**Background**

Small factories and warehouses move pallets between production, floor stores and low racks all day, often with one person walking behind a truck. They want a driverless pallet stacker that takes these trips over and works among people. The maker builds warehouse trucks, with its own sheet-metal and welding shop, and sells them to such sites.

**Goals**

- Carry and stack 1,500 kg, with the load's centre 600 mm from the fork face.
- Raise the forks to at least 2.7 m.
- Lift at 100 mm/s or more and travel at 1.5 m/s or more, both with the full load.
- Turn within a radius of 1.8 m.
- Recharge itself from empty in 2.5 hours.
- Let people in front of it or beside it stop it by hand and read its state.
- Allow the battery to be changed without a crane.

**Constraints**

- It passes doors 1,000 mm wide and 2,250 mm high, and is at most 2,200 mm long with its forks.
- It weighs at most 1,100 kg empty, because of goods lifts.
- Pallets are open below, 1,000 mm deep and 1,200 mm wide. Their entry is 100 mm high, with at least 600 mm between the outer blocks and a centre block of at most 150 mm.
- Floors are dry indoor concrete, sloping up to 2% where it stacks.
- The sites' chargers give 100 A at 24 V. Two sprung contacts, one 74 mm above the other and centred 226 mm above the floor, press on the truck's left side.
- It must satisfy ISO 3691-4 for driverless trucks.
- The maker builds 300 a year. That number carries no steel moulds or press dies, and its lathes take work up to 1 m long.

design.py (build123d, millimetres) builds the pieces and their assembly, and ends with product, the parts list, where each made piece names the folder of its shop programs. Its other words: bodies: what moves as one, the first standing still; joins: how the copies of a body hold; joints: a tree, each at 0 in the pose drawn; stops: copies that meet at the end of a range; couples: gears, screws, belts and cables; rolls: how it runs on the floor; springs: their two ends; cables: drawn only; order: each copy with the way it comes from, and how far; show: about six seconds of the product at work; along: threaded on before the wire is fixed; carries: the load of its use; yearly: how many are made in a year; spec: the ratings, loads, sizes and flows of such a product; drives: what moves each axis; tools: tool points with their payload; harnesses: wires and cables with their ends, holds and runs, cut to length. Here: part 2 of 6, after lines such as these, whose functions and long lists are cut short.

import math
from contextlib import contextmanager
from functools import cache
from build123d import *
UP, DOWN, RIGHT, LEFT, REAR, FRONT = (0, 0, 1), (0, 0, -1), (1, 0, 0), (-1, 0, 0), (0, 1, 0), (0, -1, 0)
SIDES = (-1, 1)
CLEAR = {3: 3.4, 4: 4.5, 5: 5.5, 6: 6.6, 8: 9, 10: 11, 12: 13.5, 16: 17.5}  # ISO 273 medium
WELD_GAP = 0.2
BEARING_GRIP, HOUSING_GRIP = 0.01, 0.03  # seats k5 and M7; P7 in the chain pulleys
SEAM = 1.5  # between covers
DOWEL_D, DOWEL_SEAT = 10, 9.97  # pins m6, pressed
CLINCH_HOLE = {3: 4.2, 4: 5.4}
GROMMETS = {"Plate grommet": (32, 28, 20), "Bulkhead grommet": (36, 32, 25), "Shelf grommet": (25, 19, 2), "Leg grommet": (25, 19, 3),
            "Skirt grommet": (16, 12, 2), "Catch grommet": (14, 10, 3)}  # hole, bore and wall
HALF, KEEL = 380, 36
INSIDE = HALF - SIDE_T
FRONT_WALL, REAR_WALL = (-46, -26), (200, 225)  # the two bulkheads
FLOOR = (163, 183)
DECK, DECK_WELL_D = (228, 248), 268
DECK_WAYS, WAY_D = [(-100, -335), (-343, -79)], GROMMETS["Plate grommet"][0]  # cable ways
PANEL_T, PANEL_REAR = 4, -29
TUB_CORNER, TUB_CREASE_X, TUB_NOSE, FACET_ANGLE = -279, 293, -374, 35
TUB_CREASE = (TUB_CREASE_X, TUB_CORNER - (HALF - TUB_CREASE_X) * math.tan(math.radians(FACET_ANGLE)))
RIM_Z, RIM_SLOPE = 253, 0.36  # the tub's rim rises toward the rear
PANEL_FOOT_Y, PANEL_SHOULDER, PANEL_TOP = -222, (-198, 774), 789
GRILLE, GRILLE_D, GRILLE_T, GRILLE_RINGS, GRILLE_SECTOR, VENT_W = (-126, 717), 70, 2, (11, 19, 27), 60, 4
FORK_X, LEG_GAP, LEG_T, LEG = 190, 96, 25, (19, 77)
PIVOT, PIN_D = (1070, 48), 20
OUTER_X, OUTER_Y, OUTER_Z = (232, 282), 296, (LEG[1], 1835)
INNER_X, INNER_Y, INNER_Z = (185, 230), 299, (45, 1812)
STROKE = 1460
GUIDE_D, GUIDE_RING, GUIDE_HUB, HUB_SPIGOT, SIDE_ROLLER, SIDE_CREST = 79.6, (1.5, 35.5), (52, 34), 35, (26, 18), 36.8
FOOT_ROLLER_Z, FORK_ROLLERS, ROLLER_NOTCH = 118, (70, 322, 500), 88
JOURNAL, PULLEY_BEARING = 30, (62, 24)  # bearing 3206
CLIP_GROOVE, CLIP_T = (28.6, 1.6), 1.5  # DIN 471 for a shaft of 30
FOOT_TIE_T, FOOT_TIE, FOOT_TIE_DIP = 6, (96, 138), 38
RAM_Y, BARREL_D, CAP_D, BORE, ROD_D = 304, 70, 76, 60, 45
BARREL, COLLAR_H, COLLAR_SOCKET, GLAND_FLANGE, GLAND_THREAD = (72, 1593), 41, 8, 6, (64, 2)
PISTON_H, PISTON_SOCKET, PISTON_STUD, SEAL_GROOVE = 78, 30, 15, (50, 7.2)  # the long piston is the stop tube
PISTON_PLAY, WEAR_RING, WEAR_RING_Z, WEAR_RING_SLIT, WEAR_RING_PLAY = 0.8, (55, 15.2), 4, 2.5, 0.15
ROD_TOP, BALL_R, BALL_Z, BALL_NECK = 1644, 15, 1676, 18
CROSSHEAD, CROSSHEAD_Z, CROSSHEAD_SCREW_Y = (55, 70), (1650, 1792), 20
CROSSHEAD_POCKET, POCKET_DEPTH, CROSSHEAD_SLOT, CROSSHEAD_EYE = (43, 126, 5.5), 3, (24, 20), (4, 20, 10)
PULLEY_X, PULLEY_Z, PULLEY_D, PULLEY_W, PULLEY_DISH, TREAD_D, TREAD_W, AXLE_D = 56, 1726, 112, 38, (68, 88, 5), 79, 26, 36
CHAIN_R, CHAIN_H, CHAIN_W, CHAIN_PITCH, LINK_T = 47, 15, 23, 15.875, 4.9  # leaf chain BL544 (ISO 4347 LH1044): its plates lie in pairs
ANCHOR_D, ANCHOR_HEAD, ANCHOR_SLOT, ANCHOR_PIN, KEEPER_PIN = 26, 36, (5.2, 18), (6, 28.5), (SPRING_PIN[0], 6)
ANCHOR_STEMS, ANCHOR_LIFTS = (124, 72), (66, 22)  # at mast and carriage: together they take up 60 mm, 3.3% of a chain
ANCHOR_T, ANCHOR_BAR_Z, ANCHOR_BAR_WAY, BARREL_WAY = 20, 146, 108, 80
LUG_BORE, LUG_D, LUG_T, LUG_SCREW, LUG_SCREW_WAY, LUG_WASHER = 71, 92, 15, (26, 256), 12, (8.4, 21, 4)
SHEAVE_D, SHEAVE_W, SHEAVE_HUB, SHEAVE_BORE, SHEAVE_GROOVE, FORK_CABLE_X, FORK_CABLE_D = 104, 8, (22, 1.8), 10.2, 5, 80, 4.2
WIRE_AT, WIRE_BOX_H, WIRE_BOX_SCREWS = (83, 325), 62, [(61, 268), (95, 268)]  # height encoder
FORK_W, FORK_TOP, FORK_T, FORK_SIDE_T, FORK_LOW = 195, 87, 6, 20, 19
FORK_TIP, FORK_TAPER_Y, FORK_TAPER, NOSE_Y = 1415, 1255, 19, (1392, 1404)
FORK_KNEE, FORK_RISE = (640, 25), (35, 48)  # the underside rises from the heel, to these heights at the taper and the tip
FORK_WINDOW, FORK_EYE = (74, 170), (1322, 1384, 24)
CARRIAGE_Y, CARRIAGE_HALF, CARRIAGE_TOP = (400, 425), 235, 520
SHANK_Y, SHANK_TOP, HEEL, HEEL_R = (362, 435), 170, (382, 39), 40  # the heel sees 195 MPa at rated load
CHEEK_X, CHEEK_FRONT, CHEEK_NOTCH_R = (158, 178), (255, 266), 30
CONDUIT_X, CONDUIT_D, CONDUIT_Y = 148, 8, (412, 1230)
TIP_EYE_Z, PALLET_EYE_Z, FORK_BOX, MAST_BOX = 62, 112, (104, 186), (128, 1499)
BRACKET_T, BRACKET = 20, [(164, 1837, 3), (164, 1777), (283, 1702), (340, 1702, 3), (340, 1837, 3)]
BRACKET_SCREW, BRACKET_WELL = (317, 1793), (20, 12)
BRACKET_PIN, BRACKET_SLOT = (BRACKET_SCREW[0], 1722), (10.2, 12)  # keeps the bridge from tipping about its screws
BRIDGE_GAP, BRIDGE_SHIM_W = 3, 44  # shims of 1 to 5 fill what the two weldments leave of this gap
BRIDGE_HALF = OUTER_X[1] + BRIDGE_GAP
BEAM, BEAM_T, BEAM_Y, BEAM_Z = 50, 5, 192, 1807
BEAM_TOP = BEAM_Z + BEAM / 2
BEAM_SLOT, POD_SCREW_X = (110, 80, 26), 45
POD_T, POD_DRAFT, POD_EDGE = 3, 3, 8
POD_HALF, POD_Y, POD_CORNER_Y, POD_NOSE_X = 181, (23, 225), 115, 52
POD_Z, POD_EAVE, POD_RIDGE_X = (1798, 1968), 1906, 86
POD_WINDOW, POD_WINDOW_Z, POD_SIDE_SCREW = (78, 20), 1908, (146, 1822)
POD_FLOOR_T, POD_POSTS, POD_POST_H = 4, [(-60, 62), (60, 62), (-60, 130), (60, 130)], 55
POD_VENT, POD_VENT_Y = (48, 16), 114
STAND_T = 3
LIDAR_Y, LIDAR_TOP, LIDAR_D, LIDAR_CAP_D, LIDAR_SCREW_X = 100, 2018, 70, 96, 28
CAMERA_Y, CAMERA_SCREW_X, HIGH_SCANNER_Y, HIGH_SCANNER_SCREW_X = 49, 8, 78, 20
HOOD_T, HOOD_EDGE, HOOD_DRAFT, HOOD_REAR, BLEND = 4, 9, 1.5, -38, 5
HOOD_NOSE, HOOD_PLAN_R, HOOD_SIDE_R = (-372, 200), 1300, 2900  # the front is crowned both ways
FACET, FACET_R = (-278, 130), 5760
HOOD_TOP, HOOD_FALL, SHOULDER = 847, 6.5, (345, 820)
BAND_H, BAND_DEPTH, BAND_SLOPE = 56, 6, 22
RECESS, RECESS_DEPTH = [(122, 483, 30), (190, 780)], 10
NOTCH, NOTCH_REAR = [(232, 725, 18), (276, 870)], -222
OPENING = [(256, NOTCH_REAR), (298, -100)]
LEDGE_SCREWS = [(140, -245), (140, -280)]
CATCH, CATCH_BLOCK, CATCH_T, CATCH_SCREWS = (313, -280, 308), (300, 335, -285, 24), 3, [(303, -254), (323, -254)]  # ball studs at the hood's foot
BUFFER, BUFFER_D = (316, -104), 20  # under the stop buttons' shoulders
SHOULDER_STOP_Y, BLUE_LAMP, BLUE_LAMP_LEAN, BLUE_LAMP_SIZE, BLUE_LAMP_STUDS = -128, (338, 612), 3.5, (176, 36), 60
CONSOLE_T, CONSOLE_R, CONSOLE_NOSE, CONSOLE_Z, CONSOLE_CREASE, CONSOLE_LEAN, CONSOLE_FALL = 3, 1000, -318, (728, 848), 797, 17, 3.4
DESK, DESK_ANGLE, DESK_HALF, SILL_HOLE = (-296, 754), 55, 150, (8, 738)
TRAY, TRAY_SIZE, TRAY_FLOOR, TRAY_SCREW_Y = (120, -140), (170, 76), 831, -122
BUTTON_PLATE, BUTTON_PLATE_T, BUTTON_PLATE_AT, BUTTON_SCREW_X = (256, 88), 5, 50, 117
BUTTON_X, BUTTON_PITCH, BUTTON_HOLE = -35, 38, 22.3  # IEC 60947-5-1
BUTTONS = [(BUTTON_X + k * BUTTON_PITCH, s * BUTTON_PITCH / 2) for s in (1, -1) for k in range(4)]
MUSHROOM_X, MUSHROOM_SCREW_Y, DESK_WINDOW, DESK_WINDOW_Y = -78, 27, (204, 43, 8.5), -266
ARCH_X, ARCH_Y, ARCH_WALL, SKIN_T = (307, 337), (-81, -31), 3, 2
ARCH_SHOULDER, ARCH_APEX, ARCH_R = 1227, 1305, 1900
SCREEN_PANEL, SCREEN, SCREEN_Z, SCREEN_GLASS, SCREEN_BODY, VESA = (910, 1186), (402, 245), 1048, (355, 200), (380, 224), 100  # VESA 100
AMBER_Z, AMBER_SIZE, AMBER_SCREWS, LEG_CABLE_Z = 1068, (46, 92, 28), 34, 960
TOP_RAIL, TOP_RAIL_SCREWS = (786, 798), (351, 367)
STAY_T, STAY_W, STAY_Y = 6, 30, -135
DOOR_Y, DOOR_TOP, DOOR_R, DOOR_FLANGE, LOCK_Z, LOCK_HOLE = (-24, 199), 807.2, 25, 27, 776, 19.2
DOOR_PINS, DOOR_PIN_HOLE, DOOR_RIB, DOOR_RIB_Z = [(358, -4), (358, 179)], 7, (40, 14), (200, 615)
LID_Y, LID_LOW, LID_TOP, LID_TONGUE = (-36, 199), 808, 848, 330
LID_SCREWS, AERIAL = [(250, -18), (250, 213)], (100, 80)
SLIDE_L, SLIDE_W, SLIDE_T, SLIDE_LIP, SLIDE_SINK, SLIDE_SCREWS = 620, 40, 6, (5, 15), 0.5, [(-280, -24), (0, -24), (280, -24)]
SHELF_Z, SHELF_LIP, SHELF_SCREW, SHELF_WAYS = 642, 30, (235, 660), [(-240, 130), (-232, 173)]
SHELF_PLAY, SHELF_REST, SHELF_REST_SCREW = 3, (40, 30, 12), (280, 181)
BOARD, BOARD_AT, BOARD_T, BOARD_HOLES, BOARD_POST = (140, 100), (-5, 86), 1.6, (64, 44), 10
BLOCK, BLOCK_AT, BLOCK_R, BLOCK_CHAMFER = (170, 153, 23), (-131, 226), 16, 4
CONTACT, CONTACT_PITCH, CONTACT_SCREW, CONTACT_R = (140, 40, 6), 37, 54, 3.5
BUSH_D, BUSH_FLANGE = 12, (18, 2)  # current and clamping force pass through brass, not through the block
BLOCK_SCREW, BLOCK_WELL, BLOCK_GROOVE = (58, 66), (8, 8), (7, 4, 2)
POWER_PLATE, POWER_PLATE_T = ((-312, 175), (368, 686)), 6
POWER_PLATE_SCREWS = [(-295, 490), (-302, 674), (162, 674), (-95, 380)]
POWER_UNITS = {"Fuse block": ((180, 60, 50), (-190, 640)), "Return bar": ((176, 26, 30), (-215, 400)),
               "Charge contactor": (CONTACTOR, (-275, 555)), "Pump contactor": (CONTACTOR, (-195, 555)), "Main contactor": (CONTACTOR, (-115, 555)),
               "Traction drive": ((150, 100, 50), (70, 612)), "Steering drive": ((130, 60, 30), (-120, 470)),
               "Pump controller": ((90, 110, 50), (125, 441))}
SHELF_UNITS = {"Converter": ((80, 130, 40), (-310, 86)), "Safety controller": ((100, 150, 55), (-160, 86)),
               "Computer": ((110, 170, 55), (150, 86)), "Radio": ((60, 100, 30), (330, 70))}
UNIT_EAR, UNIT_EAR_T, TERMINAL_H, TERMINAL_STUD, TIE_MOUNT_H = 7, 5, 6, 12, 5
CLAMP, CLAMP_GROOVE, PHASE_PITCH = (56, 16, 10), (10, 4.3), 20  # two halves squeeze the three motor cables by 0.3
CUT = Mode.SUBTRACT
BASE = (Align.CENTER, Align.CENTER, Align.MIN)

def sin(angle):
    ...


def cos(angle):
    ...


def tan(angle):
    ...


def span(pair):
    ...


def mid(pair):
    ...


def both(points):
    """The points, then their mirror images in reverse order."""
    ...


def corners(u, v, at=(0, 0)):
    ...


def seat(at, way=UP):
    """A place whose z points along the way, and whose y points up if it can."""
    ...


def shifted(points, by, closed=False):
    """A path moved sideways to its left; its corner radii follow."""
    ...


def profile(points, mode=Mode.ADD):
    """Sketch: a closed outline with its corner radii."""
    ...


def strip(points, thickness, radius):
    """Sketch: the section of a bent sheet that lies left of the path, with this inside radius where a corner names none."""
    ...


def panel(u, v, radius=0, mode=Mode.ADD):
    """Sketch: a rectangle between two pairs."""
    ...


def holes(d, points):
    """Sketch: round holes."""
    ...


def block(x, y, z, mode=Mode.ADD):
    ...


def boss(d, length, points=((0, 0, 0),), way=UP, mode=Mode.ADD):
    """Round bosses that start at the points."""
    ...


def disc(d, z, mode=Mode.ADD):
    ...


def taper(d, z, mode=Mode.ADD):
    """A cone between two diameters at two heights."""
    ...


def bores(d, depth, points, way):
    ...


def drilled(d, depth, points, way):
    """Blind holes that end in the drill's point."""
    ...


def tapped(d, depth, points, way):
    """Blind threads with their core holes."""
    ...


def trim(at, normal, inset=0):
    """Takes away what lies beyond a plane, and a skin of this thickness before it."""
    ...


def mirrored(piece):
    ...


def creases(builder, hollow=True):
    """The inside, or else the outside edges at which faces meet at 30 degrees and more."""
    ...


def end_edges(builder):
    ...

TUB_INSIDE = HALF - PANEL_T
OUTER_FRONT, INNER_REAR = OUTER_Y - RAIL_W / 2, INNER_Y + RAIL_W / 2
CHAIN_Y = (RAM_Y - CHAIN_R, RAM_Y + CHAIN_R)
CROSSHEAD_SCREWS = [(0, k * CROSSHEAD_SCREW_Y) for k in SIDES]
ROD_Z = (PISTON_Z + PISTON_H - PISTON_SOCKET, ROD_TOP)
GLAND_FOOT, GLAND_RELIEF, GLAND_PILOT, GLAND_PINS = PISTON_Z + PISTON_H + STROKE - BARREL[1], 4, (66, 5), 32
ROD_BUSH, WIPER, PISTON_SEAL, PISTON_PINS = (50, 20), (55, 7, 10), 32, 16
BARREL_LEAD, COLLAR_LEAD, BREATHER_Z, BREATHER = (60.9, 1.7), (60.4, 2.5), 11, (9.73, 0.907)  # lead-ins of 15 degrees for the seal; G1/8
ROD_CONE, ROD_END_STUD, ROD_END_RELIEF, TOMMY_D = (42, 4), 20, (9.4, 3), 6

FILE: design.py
@cache
def make_barrel_collar():
    with BuildPart() as collar:
        disc(CAP_D, (-COLLAR_SOCKET, COLLAR_H))
        disc(BARREL_D + 0.1, (-COLLAR_SOCKET, 0), CUT)  # centres it on the barrel, and keeps the weld outside
        disc(GLAND_PILOT[0], (COLLAR_H - GLAND_PILOT[1], COLLAR_H), CUT)
        chamfer(end_edges(collar), 0.5)
        taper((COLLAR_LEAD[0], COLLAR_LEAD[0] + 2 * COLLAR_LEAD[1] * tan(15)), (0, COLLAR_LEAD[1]), CUT)
        disc(GLAND_THREAD[0] + 0.5, (COLLAR_LEAD[1], GLAND_FOOT), CUT)  # the breather opens into this recess, clear of the seal's lips
        disc(GLAND_THREAD[0], (GLAND_FOOT, COLLAR_H), CUT)
        bores(BREATHER[0], CAP_D / 2, [(0, 0, BREATHER_Z)], RIGHT)
    return collar.part


@cache
def make_barrel_lug():
    """Holds the barrel sideways and lets it stretch. Its screws have 2 mm of room each way, so that it is set in line with the crosshead."""
    x, y = LUG_SCREW
    with BuildPart() as lug:
        with BuildSketch():
            profile(both([(x + 13, y - 13, 4), (x + 13, RAM_Y)]))
            with Locations((0, RAM_Y)):
                Circle(LUG_D / 2)
                Circle(LUG_BORE / 2, mode=CUT)
            holes(LUG_SCREW_WAY, both([LUG_SCREW]))
        extrude(amount=LUG_T)
    return lug.part


@cache
def make_gland():
    top, pilot = COLLAR_H + GLAND_FLANGE, COLLAR_H - GLAND_PILOT[1] + 0.5
    with BuildPart() as gland:
        disc(GLAND_THREAD[0], (GLAND_FOOT, pilot - GLAND_RELIEF))
        disc(GLAND_THREAD[0] - 3, (GLAND_FOOT, pilot))
        disc(GLAND_PILOT[0] - 0.06, (pilot, COLLAR_H))
        disc(CAP_D - 2, (COLLAR_H, top))
        disc(ROD_D + 1, (GLAND_FOOT, top), CUT)
        disc(ROD_BUSH[0], (GLAND_FOOT, GLAND_FOOT + ROD_BUSH[1] + 0.5), CUT)
        disc(WIPER[0], (top - WIPER[1], top), CUT)
        chamfer(end_edges(gland), 0.5)
        drilled(5, 3, [(0, k * GLAND_PINS, top) for k in SIDES], DOWN)  # for a pin spanner
    return gland.part


@cache
def make_piston():
    with BuildPart() as piston:
        disc(BORE - PISTON_PLAY, (0, PISTON_H))
        disc(ROD_D + 0.05, (PISTON_H - PISTON_SOCKET, PISTON_H), CUT)
        chamfer(end_edges(piston), 1)
        for z, (d, width) in ((PISTON_SEAL, SEAL_GROOVE), (WEAR_RING_Z, WEAR_RING)):
            disc(BORE, (z, z + width), CUT)
            disc(d, (z, z + width))
        tapped(12, PISTON_STUD + 3, [(0, 0, PISTON_H - PISTON_SOCKET)], DOWN)  # blind, so that no oil passes the seal
        drilled(5, 4, [(0, k * PISTON_PINS, 0) for k in SIDES], UP)  # for a pin spanner
    return piston.part


@cache
def make_piston_rod():
    with BuildPart() as rod:
        disc(ROD_D, (0, span(ROD_Z)))
        tapped(12, 26, [(0, 0, 0)], UP)
        tapped(12, 26, [(0, 0, span(ROD_Z))], DOWN)  # too long for the lathe, so its ball end is screwed in
    return rod.part


@cache
def make_rod_end():
    ball = BALL_Z - ROD_TOP
    with BuildPart() as end:
        disc(12, (-ROD_END_STUD, -ROD_END_RELIEF[1]))
        chamfer(end.edges().group_by(Axis.Z)[0], 1)
        disc(ROD_END_RELIEF[0], (-ROD_END_RELIEF[1], 0))
        taper((ROD_D, ROD_CONE[0]), (0, ROD_CONE[1]))  # leads the gland's bush and wiper onto the rod
        disc(BALL_NECK, (0, ball))
        with Locations((0, 0, ball)):
            Sphere(BALL_R)
        bores(TOMMY_D, 2 * BALL_R, [(0, -BALL_R, ball)], REAR)
    return end.part


BALL_PLAY, BALL_SCREW_Z = 0.1, 9  # the screw passes under the ball and keeps it in its seat


@cache
def make_crosshead():
    (width, depth), height = CROSSHEAD, span(CROSSHEAD_Z)
    axle, ball = PULLEY_Z - CROSSHEAD_Z[0], BALL_Z - CROSSHEAD_Z[0]
    with BuildPart() as head:
        Box(width, depth, height, align=BASE)
        with BuildSketch(Plane.XZ):  # greased seat for the rod's ball
            with Locations((0, ball - BALL_PLAY)):
                Circle(BALL_R + BALL_PLAY)
            panel((0, BALL_R + BALL_PLAY), (0, ball - BALL_PLAY))
            panel((0, width), (0, height), mode=Mode.INTERSECT)
        revolve(mode=CUT)
        bores(AXLE_D, width, [(-width / 2, 0, axle)], RIGHT)
        with BuildSketch(Plane.XZ.offset(depth / 2)), Locations((0, height / 2)):
            RectangleRounded(*CROSSHEAD_POCKET)
        extrude(amount=-POCKET_DEPTH, mode=CUT)
        with Locations((0, -depth / 2, axle)):
            Box(width, 2 * CROSSHEAD_SLOT[1], CROSSHEAD_SLOT[0], mode=CUT)
        drilled(CROSSHEAD_EYE[0], CROSSHEAD_EYE[2], [(0, -depth / 2, axle + CROSSHEAD_EYE[1])], REAR)
        bores(8, depth / 2, [(0, 0, BALL_SCREW_Z), (0, 0, axle)], REAR)
        tapped(10, 18, [(*p, height) for p in CROSSHEAD_SCREWS], DOWN)
    return head.part


@cache
def make_chain_guard():
    with BuildPart() as guard:
        with BuildSketch():
            Rectangle(2 * FORK_CABLE_X + 24, CROSSHEAD[1])
            holes(CLEAR[10], CROSSHEAD_SCREWS)
            holes(DOWEL_SEAT, [(FORK_CABLE_X, 0)])  # a pin keeps the fork cable in its sheave
        extrude(amount=INNER_Z[1] - CROSSHEAD_Z[1])
    return guard.part


AXLE_SHOULDER, AXLE_CLIP = (PULLEY_X + k * PULLEY_BEARING[1] / 2 for k in SIDES)
AXLE_END = AXLE_CLIP + 6


@cache
def make_pulley_axle():
    with BuildPart() as axle:
        Cylinder((AXLE_D - 0.04) / 2, 2 * AXLE_SHOULDER)
        chamfer(end_edges(axle), 0.5)
        Cylinder((JOURNAL + BEARING_GRIP) / 2, 2 * AXLE_END)
        chamfer(end_edges(axle), 1)
        for z in (AXLE_CLIP, -AXLE_CLIP - CLIP_GROOVE[1]):
            disc(JOURNAL + 1, (z, z + CLIP_GROOVE[1]), CUT)
            disc(CLIP_GROOVE[0], (z, z + CLIP_GROOVE[1]))
        tapped(8, 16, [(0, 0, AXLE_END)], DOWN)
    return axle.part


@cache
def make_cable_sheave():
    with BuildPart() as sheave:
        Cylinder(SHEAVE_D / 2, SHEAVE_W)
        Cylinder(SHEAVE_D / 2, SHEAVE_GROOVE, mode=CUT)
        Cylinder(CHAIN_R - FORK_CABLE_D / 2, SHEAVE_GROOVE)
        boss(*SHEAVE_HUB, [(0, 0, -SHEAVE_W / 2)], DOWN)
        Cylinder(SHEAVE_BORE / 2, 2 * SHEAVE_W, mode=CUT)
    return sheave.part


@cache
def make_chain_pulley():
    half, (seat_d, seat_w) = PULLEY_W / 2, PULLEY_BEARING
    with BuildPart() as pulley:
        Cylinder(PULLEY_D / 2, PULLEY_W)
        chamfer(end_edges(pulley), 1.5)
        Cylinder(PULLEY_D / 2, TREAD_W, mode=CUT)
        Cylinder(TREAD_D / 2, TREAD_W)
        disc(seat_d - 7, (-half, half), CUT)
        disc(seat_d - HOUSING_GRIP, (-seat_w / 2, half), CUT)
        taper(PULLEY_DISH[:2], (half - PULLEY_DISH[2], half), CUT)
        chamfer([e for e in pulley.edges().filter_by(GeomType.CIRCLE) if abs(e.radius - seat_d / 2) < 0.1 and e.center().Z > 0], 0.8)
    return pulley.part


ANCHOR_RELIEF = (13, 5)


def chain_anchor(stem):
    """A comb that takes the two pairs of plates of the chain's inner link: its pin is sheared in four planes, as in the chain."""
    with BuildPart() as anchor:
        disc(ANCHOR_D, (0, ANCHOR_HEAD))
        disc(ANCHOR_RELIEF[0], (-ANCHOR_RELIEF[1], 0))
        disc(16, (-stem, -ANCHOR_RELIEF[1]))
        chamfer(end_edges(anchor), 1.5)
        with Locations(*both([(LINK_T, 0, ANCHOR_HEAD)])):
            Box(ANCHOR_SLOT[0], ANCHOR_D, 2 * ANCHOR_SLOT[1], mode=CUT)
        for d, z in (ANCHOR_PIN, (KEEPER_PIN[0], KEEPER_PIN[1] - stem)):
            bores(d, ANCHOR_D, [(-ANCHOR_D / 2, 0, z)], RIGHT)
    return anchor.part


@cache
def make_mast_anchor():
    return chain_anchor(ANCHOR_STEMS[0])


@cache
def make_chain_anchor():
    return chain_anchor(ANCHOR_STEMS[1])


# ---------------------------------------------------------------- carriage and forks

FORK_INSIDE, FORK_SIDE_END = FORK_W / 2 - FORK_SIDE_T, NOSE_Y[1] + 2
FORK_BOX_SCREWS = [(FORK_BOX[0] + k * 20, FORK_BOX[1] + 22) for k in SIDES]
PALLET_WAY, PALLET_WAY_D = (20, 374), 16


def fork_half(y):
    return FORK_W / 2 - (y - FORK_TAPER_Y) * tan(FORK_TAPER)


@cache
def make_carriage_plate():
    with BuildPart() as plate:
        with BuildSketch(Plane.XZ):
            edge = FORK_X + FORK_INSIDE
            profile(both([(edge, FORK_TOP), (edge, SHANK_TOP), (CARRIAGE_HALF, SHANK_TOP + 30, 20), (CARRIAGE_HALF, CARRIAGE_TOP, 10)]))
            for side in SIDES:
                panel((side * (FORK_X - FORK_W / 2 - WELD_GAP), side * (FORK_X - FORK_INSIDE + WELD_GAP)), (0, SHANK_TOP + WELD_GAP), mode=CUT)
            panel((-90, 90), (260, 440), 30, CUT)
            holes(12, [(0, PALLET_EYE_Z)])
            holes(5, FORK_BOX_SCREWS)
        extrude(amount=-span(CARRIAGE_Y))
    return plate.part


@cache
def make_carriage_cheek():
    (front, upper), rear, shoulder = CHEEK_FRONT, CARRIAGE_Y[0], INNER_Z[1] - STROKE
    low, top, rest, notch = FORK_ROLLERS[0] - 32, FORK_ROLLERS[2] + 32, FOOT_TIE[1], INNER_REAR + FOOT_TIE_T + CHEEK_NOTCH_R
    with BuildPart() as cheek:
        with BuildSketch(Plane.YZ):  # its notch comes to rest on the inner mast's foot tie, its shoulder under the head tie
            profile([(front, low, 20), (INNER_REAR - 10, low, 20), (INNER_REAR - 10, rest, 8), (notch, rest, CHEEK_NOTCH_R), (notch, FORK_TOP + 3), (rear, FORK_TOP + 3),
                     (rear, CARRIAGE_TOP - 10), (INNER_REAR - 20, top, 20), (upper, top, 20), (upper, shoulder, 1.5), (front, shoulder)])
            holes(HUB_SPIGOT + WELD_GAP, [(INNER_Y, z) for z in FORK_ROLLERS])
        extrude(amount=span(CHEEK_X) / 2, both=True)
    return cheek.part


@cache
def make_anchor_bar():
    half = FORK_X - FORK_W / 2 - WELD_GAP
    with BuildPart() as bar:
        with BuildSketch():
            profile(both([(half, WIRE_AT[1] - 10, 6), (half, CARRIAGE_Y[0])]))
            holes(ANCHOR_BAR_WAY, [(0, RAM_Y)])
            holes(17, both([(PULLEY_X, CHAIN_Y[1])]))
            holes(PALLET_WAY_D, [PALLET_WAY])
            holes(5, [WIRE_AT])
        extrude(amount=ANCHOR_T)
    return bar.part


@cache
def make_heel_brace():
    """Ties a fork's outer shank to the cheek."""
    with BuildPart() as brace:
        block((0, FORK_X + FORK_INSIDE - CHEEK_X[1]), (SHANK_Y[0] - CARRIAGE_Y[0], 0), (-ANCHOR_T / 2, ANCHOR_T / 2))
    return brace.part


@cache
def make_fork_top():
    heel, (eye_front, eye_rear, eye_half) = SHANK_Y[1] + HEEL_R + 0.5, FORK_EYE
    with BuildPart() as top:
        with BuildSketch():
            profile(both([(FORK_INSIDE - WELD_GAP, CARRIAGE_Y[0]), (FORK_INSIDE - WELD_GAP, heel), (FORK_W / 2, heel), (FORK_W / 2, FORK_TAPER_Y, 60), (fork_half(FORK_TIP), FORK_TIP, 16)]))
            with Locations((0, PIVOT[0])):
                RectangleRounded(*FORK_WINDOW, 6, mode=CUT)
            profile([(-eye_half - 6, eye_front, 5), (eye_half + 6, eye_front, 5), (0, eye_rear + 8, 6)], CUT)
        extrude(amount=FORK_T)
    return top.part


@cache
def make_right_fork_side():
    under = FORK_TOP - FORK_T
    flank = Plane((FORK_W / 2, FORK_TAPER_Y, 0), x_dir=(-sin(FORK_TAPER), cos(FORK_TAPER), 0), z_dir=(cos(FORK_TAPER), sin(FORK_TAPER), 0))
    with BuildPart() as side:
        with BuildSketch(Plane.XY.offset(FORK_LOW)):
            strip([(FORK_W / 2, SHANK_Y[0]), (FORK_W / 2, FORK_TAPER_Y), (fork_half(FORK_SIDE_END), FORK_SIDE_END)], FORK_SIDE_T, 3 * FORK_SIDE_T)
        extrude(amount=SHANK_TOP - FORK_LOW)
        with BuildSketch(Plane.YZ):
            profile([(SHANK_Y[0], HEEL[1]), (HEEL[0], FORK_LOW), (SHANK_Y[1] + HEEL_R, FORK_LOW), FORK_KNEE, (FORK_TAPER_Y - FORK_SIDE_T, FORK_RISE[0]), (FORK_TIP, FORK_RISE[0]),
                     (FORK_TIP, under), (SHANK_Y[1], under, HEEL_R), (SHANK_Y[1], SHANK_TOP, 20), (SHANK_Y[0], SHANK_TOP, 5)])
        extrude(amount=FORK_W, mode=Mode.INTERSECT)
        with BuildSketch(flank):  # the tip's lead-in
            profile([(FORK_SIDE_T, FORK_RISE[0]), (170, FORK_RISE[0]), (170, FORK_RISE[1])])
        extrude(amount=-FORK_SIDE_T, mode=CUT)
    return side.part


@cache
def make_left_fork_side():
    return mirrored(make_right_fork_side())


@cache
def make_fork_nose():
    half = fork_half(FORK_SIDE_END - FORK_SIDE_T * sin(FORK_TAPER)) - FORK_SIDE_T / cos(FORK_TAPER)
    with BuildPart() as nose:
        with BuildSketch(Plane.XZ):
            panel((-half, half), (FORK_RISE[1], FORK_TOP - FORK_T))
            holes(12, [(0, TIP_EYE_Z)])
        extrude(amount=-span(NOSE_Y))
    return nose.part


@cache
def make_fork_conduit():
    with BuildPart() as tube:
        disc(CONDUIT_D, (0, span(CONDUIT_Y)))
        disc(CONDUIT_D - 2, (0, span(CONDUIT_Y)), CUT)
    return tube.part


# ---------------------------------------------------------------- bridge and pod frame

POD_FLOOR_Z = POD_Z[0] + POD_FLOOR_T
HIGH_SCANNER_WAY = (0, HIGH_SCANNER_Y + 14)


def bracket_blank(cable_way):
    with BuildPart() as plate:
        with BuildSketch(Plane.YZ):
            profile(BRACKET)
            holes(CLEAR[12], [BRACKET_SCREW])
            if cable_way:
                holes(WAY_D, [(BEAM_Y, BEAM_Z)])
        extrude(amount=BRACKET_T)
    return plate.part


def bridge_bracket(cable_way):
    with BuildPart() as bracket:
        add(bracket_blank(cable_way))
        bores(*BRACKET_WELL, [(BRACKET_T, *BRACKET_SCREW)], LEFT)
        with BuildSketch(Plane.YZ):
            SlotCenterPoint((BRACKET_PIN[0], BRACKET[2][1]), BRACKET_PIN, BRACKET_SLOT[0])
        extrude(amount=BRACKET_SLOT[1], mode=CUT)
    return bracket.part


@cache
def make_left_bridge_bracket():
    return mirrored(bridge_bracket(cable_way=False))


@cache
def make_right_bridge_bracket():
    return bridge_bracket(cable_way=True)


@cache
def make_bridge_shim():
    """Slips down between rail and bracket until it rests on the pin."""
    (y, pin), half = BRACKET_PIN, BRIDGE_SHIM_W / 2
    with BuildPart() as shim:
        with BuildSketch(Plane.YZ):
            panel((y - half, y + half), (pin - 16, OUTER_Z[1]), 3)
            holes(CLEAR[12], [BRACKET_SCREW])
            SlotCenterPoint((y, pin - half), BRACKET_PIN, BRACKET_SLOT[0] + 0.3, mode=CUT)
        extrude(amount=BRIDGE_GAP / 2, both=True)
    return shim.part


@cache
def make_bridge_beam():
    with BuildPart() as beam:
        with BuildSketch(Plane.YZ):
            RectangleRounded(BEAM, BEAM, BEAM_T + 1)
            RectangleRounded(BEAM - 2 * BEAM_T, BEAM - 2 * BEAM_T, 1, mode=CUT)
        extrude(amount=BRIDGE_HALF, both=True)
        with BuildSketch(Plane.XY.offset(BEAM / 2)):
            with Locations((BEAM_SLOT[0], 0)):
                RectangleRounded(*BEAM_SLOT[1:], 10)
        extrude(amount=-BEAM_T, mode=CUT)
        bores(5, BEAM_T, both([(POD_SCREW_X, 0, BEAM / 2)]), DOWN)
    return beam.part

@cache
def make_pod_floor():
    step, tab_y, tab_top = BEAM_Y - BEAM / 2 - 1, (POD_SIDE_SCREW[0] - 10, POD_SIDE_SCREW[0] + 10), POD_SIDE_SCREW[1] + 8
    tab_x = POD_HALF - POD_T - (tab_top - POD_Z[0]) * tan(POD_DRAFT) - 0.1
    with BuildPart() as floor:
        with BuildSketch(Plane.YZ):
            strip([(POD_Y[0], POD_Z[0]), (step, POD_Z[0]), (step, BEAM_TOP), (BEAM_Y + BEAM / 2, BEAM_TOP)], POD_FLOOR_T, POD_FLOOR_T)
        extrude(amount=tab_x - 3 * POD_FLOOR_T, both=True)
        with BuildSketch(Plane.XY.offset(POD_Z[0])):
            profile(shifted([(x, y + 40 * (y == POD_Y[1]), r) for x, y, r in POD_PLAN], POD_T + 0.8, closed=True))
        extrude(amount=BEAM, mode=Mode.INTERSECT)
        with BuildSketch(Plane.XZ.offset(-tab_y[0])):
            strip([(-tab_x, tab_top), (-tab_x, POD_Z[0]), (tab_x, POD_Z[0]), (tab_x, tab_top)], POD_FLOOR_T, POD_FLOOR_T)
        extrude(amount=-span(tab_y))
        bores(4, 2 * tab_x, [(-tab_x, *POD_SIDE_SCREW)], RIGHT)
        with BuildSketch(Plane.XY.offset(POD_Z[0])):
            with Locations((BEAM_SLOT[0], BEAM_Y)):
                RectangleRounded(*BEAM_SLOT[1:], 10)
            with Locations((0, POD_VENT_Y)):
                SlotOverall(*POD_VENT)
            for d, points in ((CLEAR[5], both([(POD_SCREW_X, BEAM_Y)])), (CLEAR[4], POD_POSTS), (CLEAR[3], both([(HIGH_SCANNER_SCREW_X, HIGH_SCANNER_Y)])), (20, [HIGH_SCANNER_WAY])):
                with Locations(*points):
                    Circle(d / 2)
        extrude(amount=BEAM, mode=CUT)
    return floor.part


@cache
def make_lidar_stand():
    with BuildPart() as stand:
        with BuildSketch():
            profile(both([(30, CAMERA_Y - 10, 6), (POD_POSTS[1][0] + 10, POD_POSTS[1][1] - 8, 6), (POD_POSTS[3][0] + 10, POD_POSTS[3][1] + 9, 6)]))
            holes(CLEAR[4], POD_POSTS)
            holes(CLEAR[5], both([(LIDAR_SCREW_X, LIDAR_Y)]))
            holes(CLEAR[3], both([(CAMERA_SCREW_X, CAMERA_Y)]))
        extrude(amount=STAND_T)
    return stand.part


# ---------------------------------------------------------------- formed covers


def rim_z(y):
    return RIM_Z + RIM_SLOPE * (y - TUB_NOSE)


def panel_edge(front, rear):
    """The line between tub and hood as seen from the side, from front to rear."""
    rise = (PANEL_TOP - PANEL_SHOULDER[1]) / (PANEL_REAR - PANEL_SHOULDER[0])
    return [(front, rim_z(front)), (PANEL_FOOT_Y, rim_z(PANEL_FOOT_Y), 20), (*PANEL_SHOULDER, 20), (rear, PANEL_TOP + rise * (rear - PANEL_REAR))]


def tub_plan(inset, rear):
    """The tub's outline as seen from above, from its left rear corner round the front."""
    sag = TUB_CREASE[1] - TUB_NOSE
    radius = (TUB_CREASE_X**2 + sag**2) / 2 / sag
    apex = TUB_CREASE[1] - TUB_CREASE_X**2 / (radius - sag)
    right = [TUB_CREASE, (HALF, TUB_CORNER), (HALF, rear)]
    return shifted([*both(right)[3:], (0, apex, radius - 10), *right], inset)


HOOD_LOW = rim_z(HOOD_NOSE[0]) + SEAM * math.hypot(1, RIM_SLOPE)
HOOD_LIP = HOOD_NOSE[0] - TUB_NOSE  # how far the hood's lower flange ends behind the tub's face
HOOD_ROOF = Plane((0, HOOD_REAR, HOOD_TOP), x_dir=RIGHT, z_dir=(0, -sin(HOOD_FALL), cos(HOOD_FALL)))
SHOULDER_SLOPE = (HOOD_TOP - SHOULDER[1]) / (HALF - SHOULDER[0])
SHOULDER_FALL = tan(HOOD_FALL) + SHOULDER_SLOPE * tan(HOOD_DRAFT)
HOOD_LEDGE = Plane((0, CONSOLE_NOSE, NOTCH[0][1]), x_dir=RIGHT, z_dir=(0, -sin(HOOD_DRAFT), cos(HOOD_DRAFT)))
ARCH_NOTCH = [(OPENING[1][0], ARCH_Y[0] - 2.5), (ARCH_X[1] + 2, ARCH_Y[0] - 2.5, 4.5), (ARCH_X[1] + 2, HOOD_REAR + 12)]
HOOD_TRIM = Plane(HOOD_ROOF.origin, x_dir=RIGHT, z_dir=(0, -RIM_SLOPE, 1))  # the opening is cut square to the lower flange
HOOD_OPENING = [(x, (y - HOOD_REAR) * HOOD_TRIM.y_dir.dot(HOOD_ROOF.y_dir) / cos(HOOD_FALL), *r) for x, y, *r in [(*OPENING[0], 12), OPENING[1], *ARCH_NOTCH]]
LEDGE_SEATS = [HOOD_LEDGE.location * Pos(x, y - CONSOLE_NOSE) for x, y in both(LEDGE_SCREWS)]


def shoulder_seat(side):
    x = mid((SHOULDER[0], HALF)) - 2
    z = SHOULDER[1] + SHOULDER_SLOPE * (HALF - x) + SHOULDER_FALL * (SHOULDER_STOP_Y - HOOD_REAR)
    return Plane((side * x, SHOULDER_STOP_Y, z), x_dir=(0, 1, SHOULDER_FALL), z_dir=(side * SHOULDER_SLOPE, -SHOULDER_FALL, 1)).location


def facet_plane(side):
    """Upright and square to a corner facet, with its origin on the facet's axis of curvature."""
    out = Vector(side * sin(FACET_ANGLE), -cos(FACET_ANGLE), 0)
    return Plane(Vector(side * HALF, *FACET) - out * FACET_R, x_dir=out, z_dir=out.cross(Vector(UP)))


def blue_lamp_seat(side):
    plane, rise = facet_plane(side), (BLUE_LAMP[1] - FACET[1]) / FACET_R
    out = plane.x_dir * math.sqrt(1 - rise**2) + Vector(0, 0, rise)
    at = plane.origin + out * FACET_R
    at += plane.z_dir * ((side * BLUE_LAMP[0] - at.X) / plane.z_dir.X)
    return Plane(at, x_dir=plane.z_dir.cross(out), z_dir=out).location * Rot(0, 0, -side * BLUE_LAMP_LEAN)


@cache
def hood_core():
    """The hood's body, less the radius of its edges all round."""
    with BuildPart() as core:
        with BuildSketch(Plane.XY.offset(HOOD_NOSE[1])):
            with Locations((0, HOOD_NOSE[0] + HOOD_PLAN_R)):
                Circle(HOOD_PLAN_R - HOOD_EDGE)
            panel((-HALF, HALF), (TUB_NOSE, 0), mode=Mode.INTERSECT)
        revolve(axis=Axis((0, HOOD_NOSE[0] + HOOD_SIDE_R, HOOD_NOSE[1]), LEFT), revolution_arc=18)
        trim(HOOD_ROOF.origin, HOOD_ROOF.z_dir, HOOD_EDGE)
        trim((0, HOOD_REAR + 20, 0), REAR)
        trim((0, TUB_NOSE, RIM_Z - 10), (0, -0.1, -1))
        for side in SIDES:
            with BuildSketch(facet_plane(side)):
                panel((FACET_R - 100, FACET_R + 200), (20, 800))
                Circle(FACET_R - HOOD_EDGE, mode=CUT)
            extrude(amount=400, both=True, mode=CUT)
            trim((side * HALF, HOOD_REAR, 0), (side, -tan(HOOD_DRAFT), 0), HOOD_EDGE + 0.5)
            trim((side * HALF, HOOD_REAR, SHOULDER[1]), (side * SHOULDER_SLOPE, -SHOULDER_FALL, 1), HOOD_EDGE)
        for y in (TUB_NOSE, 0):  # the console's trough
            with BuildSketch(Plane.XZ.offset(-y)):
                profile(shifted(both(NOTCH), (y - CONSOLE_NOSE) * tan(HOOD_DRAFT) - HOOD_EDGE, closed=True))
        loft(ruled=True, mode=CUT)
    return core.part


@cache
def hood_body(inset):
    """The formed sheet's outer face (inset 0) or its tool, with the ledge on which its flange is trimmed."""
    with BuildPart() as recess:
        for depth in (-14, RECESS_DEPTH + 14):  # a wall at 45 degrees round the centre panel
            with BuildSketch(Plane((0, -355, RECESS[0][1]), x_dir=RIGHT, z_dir=(0, -1, 0.16)).offset(-depth)):
                profile(shifted(both([(x, z - RECESS[0][1], *r) for x, z, *r in RECESS]), depth - inset / cos(45), closed=True))
        loft(ruled=True)
        with BuildSketch(Plane.XY.offset(HOOD_NOSE[1])):
            with Locations((0, HOOD_NOSE[0] + HOOD_PLAN_R)):
                Circle(HOOD_PLAN_R - RECESS_DEPTH - inset)
            panel((-HALF, HALF), (TUB_NOSE, 0), mode=Mode.INTERSECT)
        revolve(axis=Axis((0, HOOD_NOSE[0] + HOOD_SIDE_R, HOOD_NOSE[1]), LEFT), revolution_arc=18, mode=CUT)
    with BuildPart() as band:
        for rise, depth in shifted([(-40, BAND_DEPTH), (BAND_H, BAND_DEPTH), (BAND_H + 2 * BAND_DEPTH / tan(BAND_SLOPE), -BAND_DEPTH)], inset):
            with BuildSketch(Plane((0, TUB_NOSE, RIM_Z + rise - RIM_SLOPE * depth), x_dir=RIGHT, z_dir=(0, -RIM_SLOPE, 1))):
                _, _, crease, (_, apex, radius), *_ = tub_plan(0, 0)
                corner = (HALF - 4, TUB_CORNER - 4 * tan(FACET_ANGLE))
                right = [(-crease[0], crease[1]), corner, (HALF + 20, corner[1] + 24 * tan(60))]
                line = shifted([*both(right)[3:], (0, apex, radius - 150), *right], HOOD_LIP + 2 + depth)
                profile([(x, (y - TUB_NOSE) * math.hypot(1, RIM_SLOPE), *r) for x, y, *r in line] + both([(HALF + 60, -60)]))
        loft(ruled=True)
    with BuildPart() as ledge:
        with BuildSketch(Plane.YZ):
            edge = shifted(panel_edge(TUB_NOSE - 12, 0), SEAM + HOOD_T - inset)
            profile([*edge, (edge[-1][0], HOOD_NOSE[1] - 20), (edge[0][0], RIM_Z - 30)])
        extrude(amount=HALF + 40, both=True)
        block((-ARCH_X[0], ARCH_X[0]), (TUB_NOSE, 10), (RECESS[0][1], HOOD_TOP), CUT)
    with BuildPart() as body:
        add(hood_core())
        offset(amount=HOOD_EDGE - inset, kind=Kind.ARC)
        add(recess.part, mode=CUT)
        fillet([e for e in creases(body) if abs(e.center().X) < RECESS[1][0]], HOOD_EDGE - 1 + inset)
        fillet([e for e in creases(body, hollow=False) if abs(e.center().X) < RECESS[1][0]], HOOD_EDGE - 0.5 - inset)
        add(band.part, mode=CUT)
        add(ledge.part)
        trim((0, HOOD_REAR + 10, 0), REAR)
        for side in SIDES:
            trim((side * (HALF + 36), HOOD_REAR, 0), (side, -tan(4), 0))
        fillet(creases(body), BLEND + 1 + inset)
    return body.part


@cache
def make_hood():
    with BuildPart() as hood:
        add(hood_body(0))
        with BuildSketch(Plane.XY.offset(HOOD_LOW)):
            plan = tub_plan(HOOD_LIP, HOOD_REAR)
            corner = (HALF, plan[-2][1] + HOOD_LIP * tan(FACET_ANGLE))
            profile([*plan[2:5], *both([corner, (HALF, HOOD_REAR)])])
        extrude(amount=HOOD_TOP, mode=Mode.INTERSECT)
        add(hood_body(HOOD_T), mode=CUT)
        with BuildSketch(HOOD_TRIM):
            profile(both(HOOD_OPENING))
        extrude(amount=140, both=True, mode=CUT)
        with Locations(*LEDGE_SEATS):
            Cylinder(CLEAR[6] / 2, 3 * HOOD_T, mode=CUT)
        with Locations(*map(shoulder_seat, SIDES)):
            Cylinder(16.2 / 2, 3 * HOOD_T, mode=CUT)  # IEC 60947-5-1, size 16
        with Locations(*map(blue_lamp_seat, SIDES)):
            Cylinder(5, 3 * HOOD_T, mode=CUT)
            with GridLocations(2 * BLUE_LAMP_STUDS, 0, 2, 1):
                Cylinder(2.5, 3 * HOOD_T, mode=CUT)
    return hood.part


@cache
def make_hood_block():
    """Solvent-welded inside a corner facet of the hood's lower band."""
    inner, outer, rear, height = CATCH_BLOCK
    with BuildPart() as wedge:
        block((inner, outer), (TUB_NOSE, rear), (-height / 2, height / 2))
        trim((HALF, TUB_CORNER, 0), (sin(FACET_ANGLE), -cos(FACET_ANGLE), 0), HOOD_LIP + 2 + BAND_DEPTH + HOOD_T + 0.05)
        tapped(6, 12, [(CATCH[0], rear, 0)], FRONT)
    return wedge.part


@cache
def make_hood_catch():
    (x, y, z), half = CATCH, 18
    with BuildPart() as angle:
        with BuildSketch(Plane.YZ):
            strip([(y, z + 14), (y, DECK[1]), (CATCH_SCREWS[0][1] + 8, DECK[1])], CATCH_T, CATCH_T)
        extrude(amount=half, both=True)
        bores(GROMMETS["Catch grommet"][0], CATCH_T, [(0, y, z)], REAR)
        bores(CLEAR[6] + 1, CATCH_T, [(u - x, v, DECK[1]) for u, v in CATCH_SCREWS], UP)
    return angle.part


DESK_PLANE = Plane((0, *DESK), x_dir=RIGHT, z_dir=(0, -sin(DESK_ANGLE), cos(DESK_ANGLE)))
BUTTON_SEAT = DESK_PLANE.location * Pos(0, BUTTON_PLATE_AT)
CONSOLE_PLAN = [(OPENING[0][0] - SEAM, CONSOLE_NOSE - 10), *[(x - SEAM, y) for x, y in OPENING], (OPENING[1][0] - SEAM, HOOD_REAR)]
CONSOLE_FACE = shifted(both(NOTCH), 3.5, closed=True)
SILL_SEAT = seat((0, CONSOLE_NOSE + (SILL_HOLE[1] - CONSOLE_Z[0]) * tan(CONSOLE_LEAN), SILL_HOLE[1]), (0, -cos(CONSOLE_LEAN), sin(CONSOLE_LEAN)))


@cache
def console_body(inset):
    low, top = CONSOLE_Z
    with BuildPart() as body:
        with BuildSketch(Plane.YZ):
            crease = CONSOLE_NOSE + (CONSOLE_CREASE - low) * tan(CONSOLE_LEAN)
            front = shifted([(CONSOLE_NOSE - 20 * tan(CONSOLE_LEAN), low - 20), (crease, CONSOLE_CREASE), (crease + 70, CONSOLE_CREASE + 70)], -inset)
            profile([*front, (CONSOLE_NOSE + CONSOLE_R, front[-1][1]), (CONSOLE_NOSE + CONSOLE_R, front[0][1])])
        revolve(axis=Axis((0, CONSOLE_NOSE + CONSOLE_R, 0), UP))
        trim((0, 0, low - 10), DOWN)
        trim((0, HOOD_REAR + 12, top), (0, 1, tan(5)))
        trim((0, HOOD_REAR, top), (0, -tan(CONSOLE_FALL), 1), inset)
        for side in SIDES:
            trim((side * (OPENING[1][0] + 12), 0, top), (side, 0, tan(5)))
            trim((side * OPENING[1][0], HOOD_REAR, top + 2), (side * 0.25, -0.165, 1), inset)  # the flanks fall to the hood's shoulders
        for rise in (0, 40):  # the sloping desk
            with BuildSketch(DESK_PLANE.offset(rise - inset)):
                profile(shifted(both([(DESK_HALF - 6, 0, 10), (DESK_HALF + 6, 160)]), -rise * tan(40) - inset * tan(25), closed=True))
        loft(ruled=True, mode=CUT)
        for side in SIDES:
            for rise in (0, 24):  # two shallow trays
                grow = 2 * (rise + inset * tan(22.5))
                with BuildSketch(Plane.XY.offset(TRAY_FLOOR + rise - inset)):
                    with Locations((side * TRAY[0], TRAY[1])):
                        RectangleRounded(TRAY_SIZE[0] + grow, TRAY_SIZE[1] + grow, 30 + grow / 2)
            loft(ruled=True, mode=CUT)
        fillet(creases(body), BLEND + inset)
    return body.part


@cache
def make_console():
    with BuildPart() as waste:
        with BuildSketch(Plane.XZ.offset(-NOTCH_REAR - 12)):
            panel((-HALF, HALF), (CONSOLE_Z[0] - 20, CONSOLE_Z[1]))
            profile(CONSOLE_FACE, CUT)
        extrude(amount=140)
    with BuildPart() as console:
        add(console_body(0))
        with BuildSketch(Plane.XY.offset(CONSOLE_FACE[0][1])):
            profile(both(CONSOLE_PLAN))
        extrude(amount=200, mode=Mode.INTERSECT)
        add(console_body(CONSOLE_T), mode=CUT)
        add(waste.part, mode=CUT)
        with BuildSketch(Plane.XY.offset(DESK[1])), Locations((0, DESK_WINDOW_Y)):
            RectangleRounded(*DESK_WINDOW)
        extrude(amount=100, mode=CUT)
        with BuildSketch(Plane(BUTTON_SEAT)):
            with Locations(*both([(BUTTON_SCREW_X, 0)])):
                Circle(CLEAR[4] / 2)
        extrude(amount=2 * CONSOLE_T, both=True, mode=CUT)
        bores(CLEAR[6], 2 * CONSOLE_T, both([(TRAY[0], TRAY_SCREW_Y, TRAY_FLOOR)]), DOWN)
        with Locations(SILL_SEAT):
            Cylinder(SILL_HOLE[0] / 2, 3 * CONSOLE_T, mode=CUT)
    return console.part


POD_PLAN = both([(POD_NOSE_X, POD_Y[0], 100), (POD_HALF, POD_CORNER_Y, 30), (POD_HALF, POD_Y[1], 20)])
POD_FRONT = Plane((0, POD_Y[0] + (POD_WINDOW_Z - POD_Z[0]) * tan(POD_DRAFT), POD_WINDOW_Z), x_dir=(0, sin(POD_DRAFT), cos(POD_DRAFT)), z_dir=(0, -cos(POD_DRAFT), sin(POD_DRAFT)))
POD_NOTCH = (BEAM_Y - BEAM / 2 - 1, BEAM_TOP + 1)


@cache
def pod_body(inset):
    with BuildPart() as body:
        for z in (POD_Z[0] - 20, POD_Z[1] - POD_EDGE):
            with BuildSketch(Plane.XY.offset(z)):
                profile(shifted(POD_PLAN, POD_EDGE + (z - POD_Z[0]) * tan(POD_DRAFT), closed=True))
        loft(ruled=True)
        for side in SIDES:
            trim((side * POD_HALF, 0, POD_EAVE), (side * (POD_Z[1] - POD_EAVE), 0, POD_HALF - POD_RIDGE_X), POD_EDGE)
        offset(amount=POD_EDGE - inset, kind=Kind.ARC)
        trim((0, 0, POD_Z[0] - 10), DOWN)
    return body.part


@cache
def make_pod_shell():
    with BuildPart() as shell:
        add(pod_body(0))
        trim((0, 0, POD_Z[0]), DOWN)
        add(pod_body(POD_T), mode=CUT)
        block((-HALF, HALF), (POD_NOTCH[0], POD_Y[1] + 1), (POD_Z[0], POD_NOTCH[1]), CUT)
        bores(LIDAR_D + 4, 2 * POD_T, [(0, LIDAR_Y, POD_Z[1])], DOWN)
        bores(CLEAR[4], 2 * HALF, [(-HALF, *POD_SIDE_SCREW)], RIGHT)
        with BuildSketch(POD_FRONT):
            SlotOverall(*POD_WINDOW)
        extrude(amount=2 * POD_T, both=True, mode=CUT)
    return shell.part


@cache
def make_pod_window():
    with BuildPart() as window:
        with BuildSketch():
            SlotOverall(POD_WINDOW[0] + 16, POD_WINDOW[1] + 16)
        extrude(amount=-SKIN_T)
    return window.part


# ---------------------------------------------------------------- arch

ARCH_LINE = both([(ARCH_X[1] - 0.7, ARCH_SHOULDER + 0.7), (ARCH_X[0] - 2, ARCH_SHOULDER + span(ARCH_X) + 2, 6)])
ARCH_LINE.insert(2, (0, ARCH_APEX, ARCH_R))
ARCH_LEG_L = ARCH_SHOULDER + span(ARCH_X) / 2 - SKIN_T / cos(45) - WELD_GAP - TOP_RAIL[1]
AMBER_WAY_D, LEG_CABLE_D = 10, GROMMETS["Leg grommet"][0]
STAY_X = LEDGE_SCREWS[0][0]
LID_POSTS = [(k * LID_SCREWS[0][0], LID_SCREWS[0][1]) for k in (-1, 0, 1)]


@cache
def make_top_rail():
    (x, y), front = BUFFER, ARCH_Y[0] - 12
    with BuildPart() as rail:
        with BuildSketch():
            profile(both([(STAY_X + 25, STAY_Y, 6), (STAY_X + 65, front, 6), (x - 12, front, 4), (x - 12, y - 11, 8), (x + 12, y - 11, 8), (x + 12, front, 4),
                          (TUB_INSIDE - 3, front, 6), (TUB_INSIDE - 1, LID_SCREWS[0][1] + 12, 6)]))
            with Locations(*both([(mid(ARCH_X), mid(ARCH_Y))])):
                RectangleRounded(span(ARCH_X) - 2 * ARCH_WALL, span(ARCH_Y) - 2 * ARCH_WALL, 6, mode=CUT)
            holes(CLEAR[8], both([(x, mid(FRONT_WALL)) for x in TOP_RAIL_SCREWS]))
            holes(6, LID_POSTS + both([(TRAY[0], TRAY_SCREW_Y), BUFFER]))
        extrude(amount=span(TOP_RAIL))
    return rail.part


@cache
def make_hood_stay():
    under = [HOOD_LEDGE.from_local_coords((0, y - CONSOLE_NOSE, -HOOD_T)) for y in (STAY_Y, LEDGE_SCREWS[1][1] - 10)]
    with BuildPart() as stay:
        with BuildSketch(Plane.YZ):
            knee = under[0].Z - (under[0].Y - STAY_Y + STAY_T) * tan(HOOD_DRAFT)
            strip([(STAY_Y - STAY_T, mid(TOP_RAIL)), (STAY_Y - STAY_T, knee), (under[1].Y, under[1].Z)], STAY_T, STAY_T)
        extrude(amount=STAY_W / 2, both=True)
        with Locations(*[Pos(-STAY_X, 0) * at for at in LEDGE_SEATS[:2]]):
            Cylinder(3, 24, mode=CUT)
    return stay.part


@cache
def make_arch_leg():
    width, depth = span(ARCH_X), span(ARCH_Y)
    with BuildPart() as leg:
        with BuildSketch():
            RectangleRounded(width, depth, ARCH_WALL + 0.5)
            RectangleRounded(width - 2 * ARCH_WALL, depth - 2 * ARCH_WALL, 0.5, mode=CUT)
        extrude(amount=ARCH_LEG_L + width)
        trim((0, 0, ARCH_LEG_L), (1, 0, 1))
        bores(AMBER_WAY_D, width, [(0, 0, AMBER_Z - TOP_RAIL[1])], RIGHT)
        bores(3, width, [(0, 0, AMBER_Z + k * AMBER_SCREWS - TOP_RAIL[1]) for k in SIDES], RIGHT)
        bores(LEG_CABLE_D, width, [(0, 0, LEG_CABLE_Z - TOP_RAIL[1])], LEFT)
    return leg.part


@cache
def make_arch_cap():
    with BuildPart() as cap:
        with BuildSketch(Plane.XZ):
            strip([(x, z, *[r - SKIN_T for r in rest]) for x, z, *rest in ARCH_LINE], SKIN_T, SKIN_T)
        extrude(amount=span(ARCH_Y) / 2, both=True)
    return cap.part


@cache
def make_arch_header():
    with BuildPart() as header:
        with BuildSketch(Plane.XZ):
            profile([*shifted(ARCH_LINE, SKIN_T + 0.1), *both([(-ARCH_X[1], SCREEN_PANEL[1] + 1)])])
            panel((-ARCH_X[0] - 0.3, ARCH_X[0] + 0.3), (SCREEN_PANEL[1], ARCH_APEX), mode=Mode.INTERSECT)  # up to the legs' round corners
        extrude(amount=SKIN_T / 2, both=True)
    return header.part


SCREEN_Y = (ARCH_Y[0] + 2.5, ARCH_Y[1] - 2.5)


@cache
def make_screen_panel():
    (low, top), (front, rear) = SCREEN_PANEL, SCREEN_Y
    with BuildPart() as face:
        with BuildSketch(Plane.YZ):
            strip([(rear, top), (front, top), (front, low), (rear, low)], SKIN_T, SKIN_T)
        extrude(amount=ARCH_X[0], both=True)
        with BuildSketch(Plane.XZ.offset(-front)):
            with Locations((0, SCREEN_Z)):
                RectangleRounded(SCREEN_BODY[0] + 2, SCREEN_BODY[1] + 2, 2)
        extrude(amount=-SKIN_T, mode=CUT)
    return face.part


@cache
def make_screen_back():
    with BuildPart() as back:
        with BuildSketch(Plane.XZ):
            panel((1 - ARCH_X[0], ARCH_X[0] - 1), SCREEN_PANEL, 2)
            holes(CLEAR[4], corners(VESA / 2, VESA / 2, (0, SCREEN_Z)))
            with Locations(*both([(135, SCREEN_Z)])), GridLocations(0, 14, 1, 6):
                SlotOverall(70, VENT_W, mode=CUT)
        extrude(amount=-SKIN_T)
    return back.part


@cache
def make_button_plate():
    with BuildPart() as plate:
        with BuildSketch() as outline:
            Rectangle(BUTTON_PLATE[0] + 1, BUTTON_PLATE[1])
            Circle(BUTTON_PLATE[0] / 2, mode=Mode.INTERSECT)  # bowed ends
            fillet(outline.vertices().filter_by(lambda v: abs(v.Y) > 1), 4)
            holes(BUTTON_HOLE, [*BUTTONS, (MUSHROOM_X, 0)])
            holes(CLEAR[4], both([(BUTTON_SCREW_X, 0)]) + [(MUSHROOM_X, k * MUSHROOM_SCREW_Y) for k in SIDES])
        extrude(amount=BUTTON_PLATE_T)
    return plate.part


# ---------------------------------------------------------------- battery bay and the plates for the electrics


def ears(size, at=(0, 0)):
    return [(at[0], at[1] + k * (size[1] / 2 + UNIT_EAR)) for k in SIDES]


POWER_SCREWS = [p for size, at in POWER_UNITS.values() for p in ears(size, at)]
SHELF_UNIT_SCREWS = [p for size, at in SHELF_UNITS.values() for p in ears(size, at)]
BOARD_POSTS = [(k * BOARD_HOLES[0], s * BOARD_HOLES[1]) for k in (-1, 0, 1) for s in SIDES]
BOARD_SCREWS = [(BOARD_AT[0] + x, BOARD_AT[1] + y) for x, y in BOARD_POSTS]


@cache
def make_battery_door():
    with BuildPart() as door:
        with BuildSketch(Plane.XZ):
            strip([(-DOOR_FLANGE, FLOOR[1]), (0, FLOOR[1]), (0, DOOR_TOP)], SKIN_T, SKIN_T)
        extrude(amount=span(DOOR_Y) / 2, both=True)
        fillet(door.edges().filter_by(Axis.X).group_by(Axis.Z)[-1], DOOR_R)
        bores(LOCK_HOLE, SKIN_T, [(0, 0, LOCK_Z)], LEFT)
    return door.part


@cache
def make_door_rib():
    half, depth = DOOR_RIB[0] / 2, DOOR_RIB[1]
    with BuildPart() as rib:
        with BuildSketch():
            strip([(0, half), (-depth, half), (-depth, -half), (0, -half)], SKIN_T, SKIN_T)
        extrude(amount=span(DOOR_RIB_Z))
    return rib.part


@cache
def make_battery_lid():
    with BuildPart() as lid:
        with BuildSketch(Plane.XZ.offset(-LID_Y[0])):
            strip(both([(HALF, LID_LOW), (HALF, SHOULDER[1]), (SHOULDER[0], LID_TOP)]), SKIN_T, SKIN_T)
        extrude(amount=-span(LID_Y))
        block((-LID_TONGUE, LID_TONGUE), (LID_Y[1], REAR_WALL[1]), (LID_TOP - SKIN_T, LID_TOP))
        for side in SIDES:
            block((side * (ARCH_X[0] - 2), side * (ARCH_X[1] + 2)), (LID_Y[0], ARCH_Y[1] + 2), (LID_TOP - SKIN_T, LID_TOP), CUT)
        bores(CLEAR[6], SKIN_T, [(*p, LID_TOP) for p in LID_POSTS + both(LID_SCREWS[1:])], DOWN)
        bores(12.5, SKIN_T, [(*AERIAL, LID_TOP)], DOWN)
    return lid.part


@cache
def make_control_shelf():
    """Screwed to the front bulkhead; its rear edge lies on two rests, with slots for the welded frame's scatter."""
    front, rear, low = FRONT_WALL[1], REAR_WALL[0] - SHELF_PLAY, SHELF_Z - SKIN_T
    with BuildPart() as shelf:
        with BuildSketch(Plane.YZ):
            strip([(front, low + SHELF_LIP), (front, low), (rear, low), (rear, low + SHELF_LIP)], SKIN_T, SKIN_T)
        extrude(amount=INSIDE - 2, both=True)
        block((SKIN_T + 0.3 - HALF, HALF - SKIN_T - 0.3), (front + 30, rear - 30), (low, SHELF_Z))  # the doors shut against its ends
        bores(CLEAR[6], SKIN_T, [(x, front, z) for x, z in both([SHELF_SCREW])], REAR)
        with BuildSketch(Plane.XY.offset(low)), Locations(*both([SHELF_REST_SCREW])):
            SlotCenterToCenter(2 * SHELF_PLAY - 1, CLEAR[6], rotation=90)
        extrude(amount=SKIN_T, mode=CUT)
        bores(CLINCH_HOLE[4], SKIN_T, [(*p, low) for p in SHELF_UNIT_SCREWS], UP)
        bores(CLINCH_HOLE[3], SKIN_T, [(*p, low) for p in BOARD_SCREWS], UP)
        bores(GROMMETS["Shelf grommet"][0], SKIN_T, [(*p, low) for p in SHELF_WAYS], UP)
    return shelf.part


@cache
def make_battery_slide():
    with BuildPart() as slide:
        with BuildSketch(Plane.YZ):
            panel((-SLIDE_W, 0), (0, SLIDE_T))
            panel((-SLIDE_LIP[0], 0), (0, SLIDE_LIP[1]))
        extrude(amount=SLIDE_L / 2, both=True)
        with Locations(*[(*p, SLIDE_T) for p in SLIDE_SCREWS]):
            CounterSinkHole(CLEAR[6] / 2, SUNK_HEAD / 2 + SLIDE_SINK, counter_sink_angle=90)
    return slide.part


@cache
def make_power_plate():
    with BuildPart() as plate:
        with BuildSketch(Plane.XZ):
            panel(*POWER_PLATE, 6)
            holes(CLEAR[6], POWER_PLATE_SCREWS)
            holes(4, POWER_SCREWS)
        extrude(amount=POWER_PLATE_T)
    return plate.part


PHASES, CLAMP_SCREWS = dict(zip("UVW", (-PHASE_PITCH, 0, PHASE_PITCH))), [k * PHASE_PITCH / 2 for k in SIDES]


@cache
def make_cable_clamp():
    (_, width, height), (d, depth) = CLAMP, CLAMP_GROOVE
    with BuildPart() as half:
        Box(*CLAMP, align=BASE)
        bores(d, width, [(x, -width / 2, height - depth + d / 2) for x in PHASES.values()], REAR)
        bores(CLEAR[4], height, [(x, 0, 0) for x in CLAMP_SCREWS], UP)
    return half.part


@cache
def make_signal_board():
    with BuildPart() as board:
        with BuildSketch():
            Rectangle(*BOARD)
            holes(3.2, BOARD_POSTS)
        extrude(amount=BOARD_T)
    return board.part


# ---------------------------------------------------------------- charging block

CONTACT_PROUD, CONTACT_PLAY, SUNK_HEAD = 1, 0.4, 13.44  # ISO 10642 M6


@cache
def make_charging_block():
    (length, height, thick), (groove_at, groove_w, groove_deep) = BLOCK, BLOCK_GROOVE
    with BuildPart() as body:
        with BuildSketch():
            RectangleRounded(length, height, BLOCK_R)
        extrude(amount=thick)
        chamfer(body.edges().group_by(Axis.Z)[-1], BLOCK_CHAMFER)
        with BuildSketch(Plane.XY.offset(thick)), GridLocations(0, 2 * CONTACT_PITCH, 1, 2):
            RectangleRounded(CONTACT[0] + CONTACT_PLAY, CONTACT[1] + CONTACT_PLAY, CONTACT_R)
        extrude(amount=CONTACT_PROUD - CONTACT[2], mode=CUT)
        for k in SIDES:  # creepage grooves
            block((-length, length), (k * groove_at - groove_w / 2, k * groove_at + groove_w / 2), (thick - groove_deep, thick), CUT)
        bores(BUSH_D, thick, [(*p, 0) for p in corners(CONTACT_SCREW, CONTACT_PITCH)], UP)
        bores(CLEAR[4], thick, [(*p, 0) for p in corners(*BLOCK_SCREW)], UP)
        bores(*BLOCK_WELL, [(*p, thick) for p in corners(*BLOCK_SCREW)], DOWN)
    return body.part
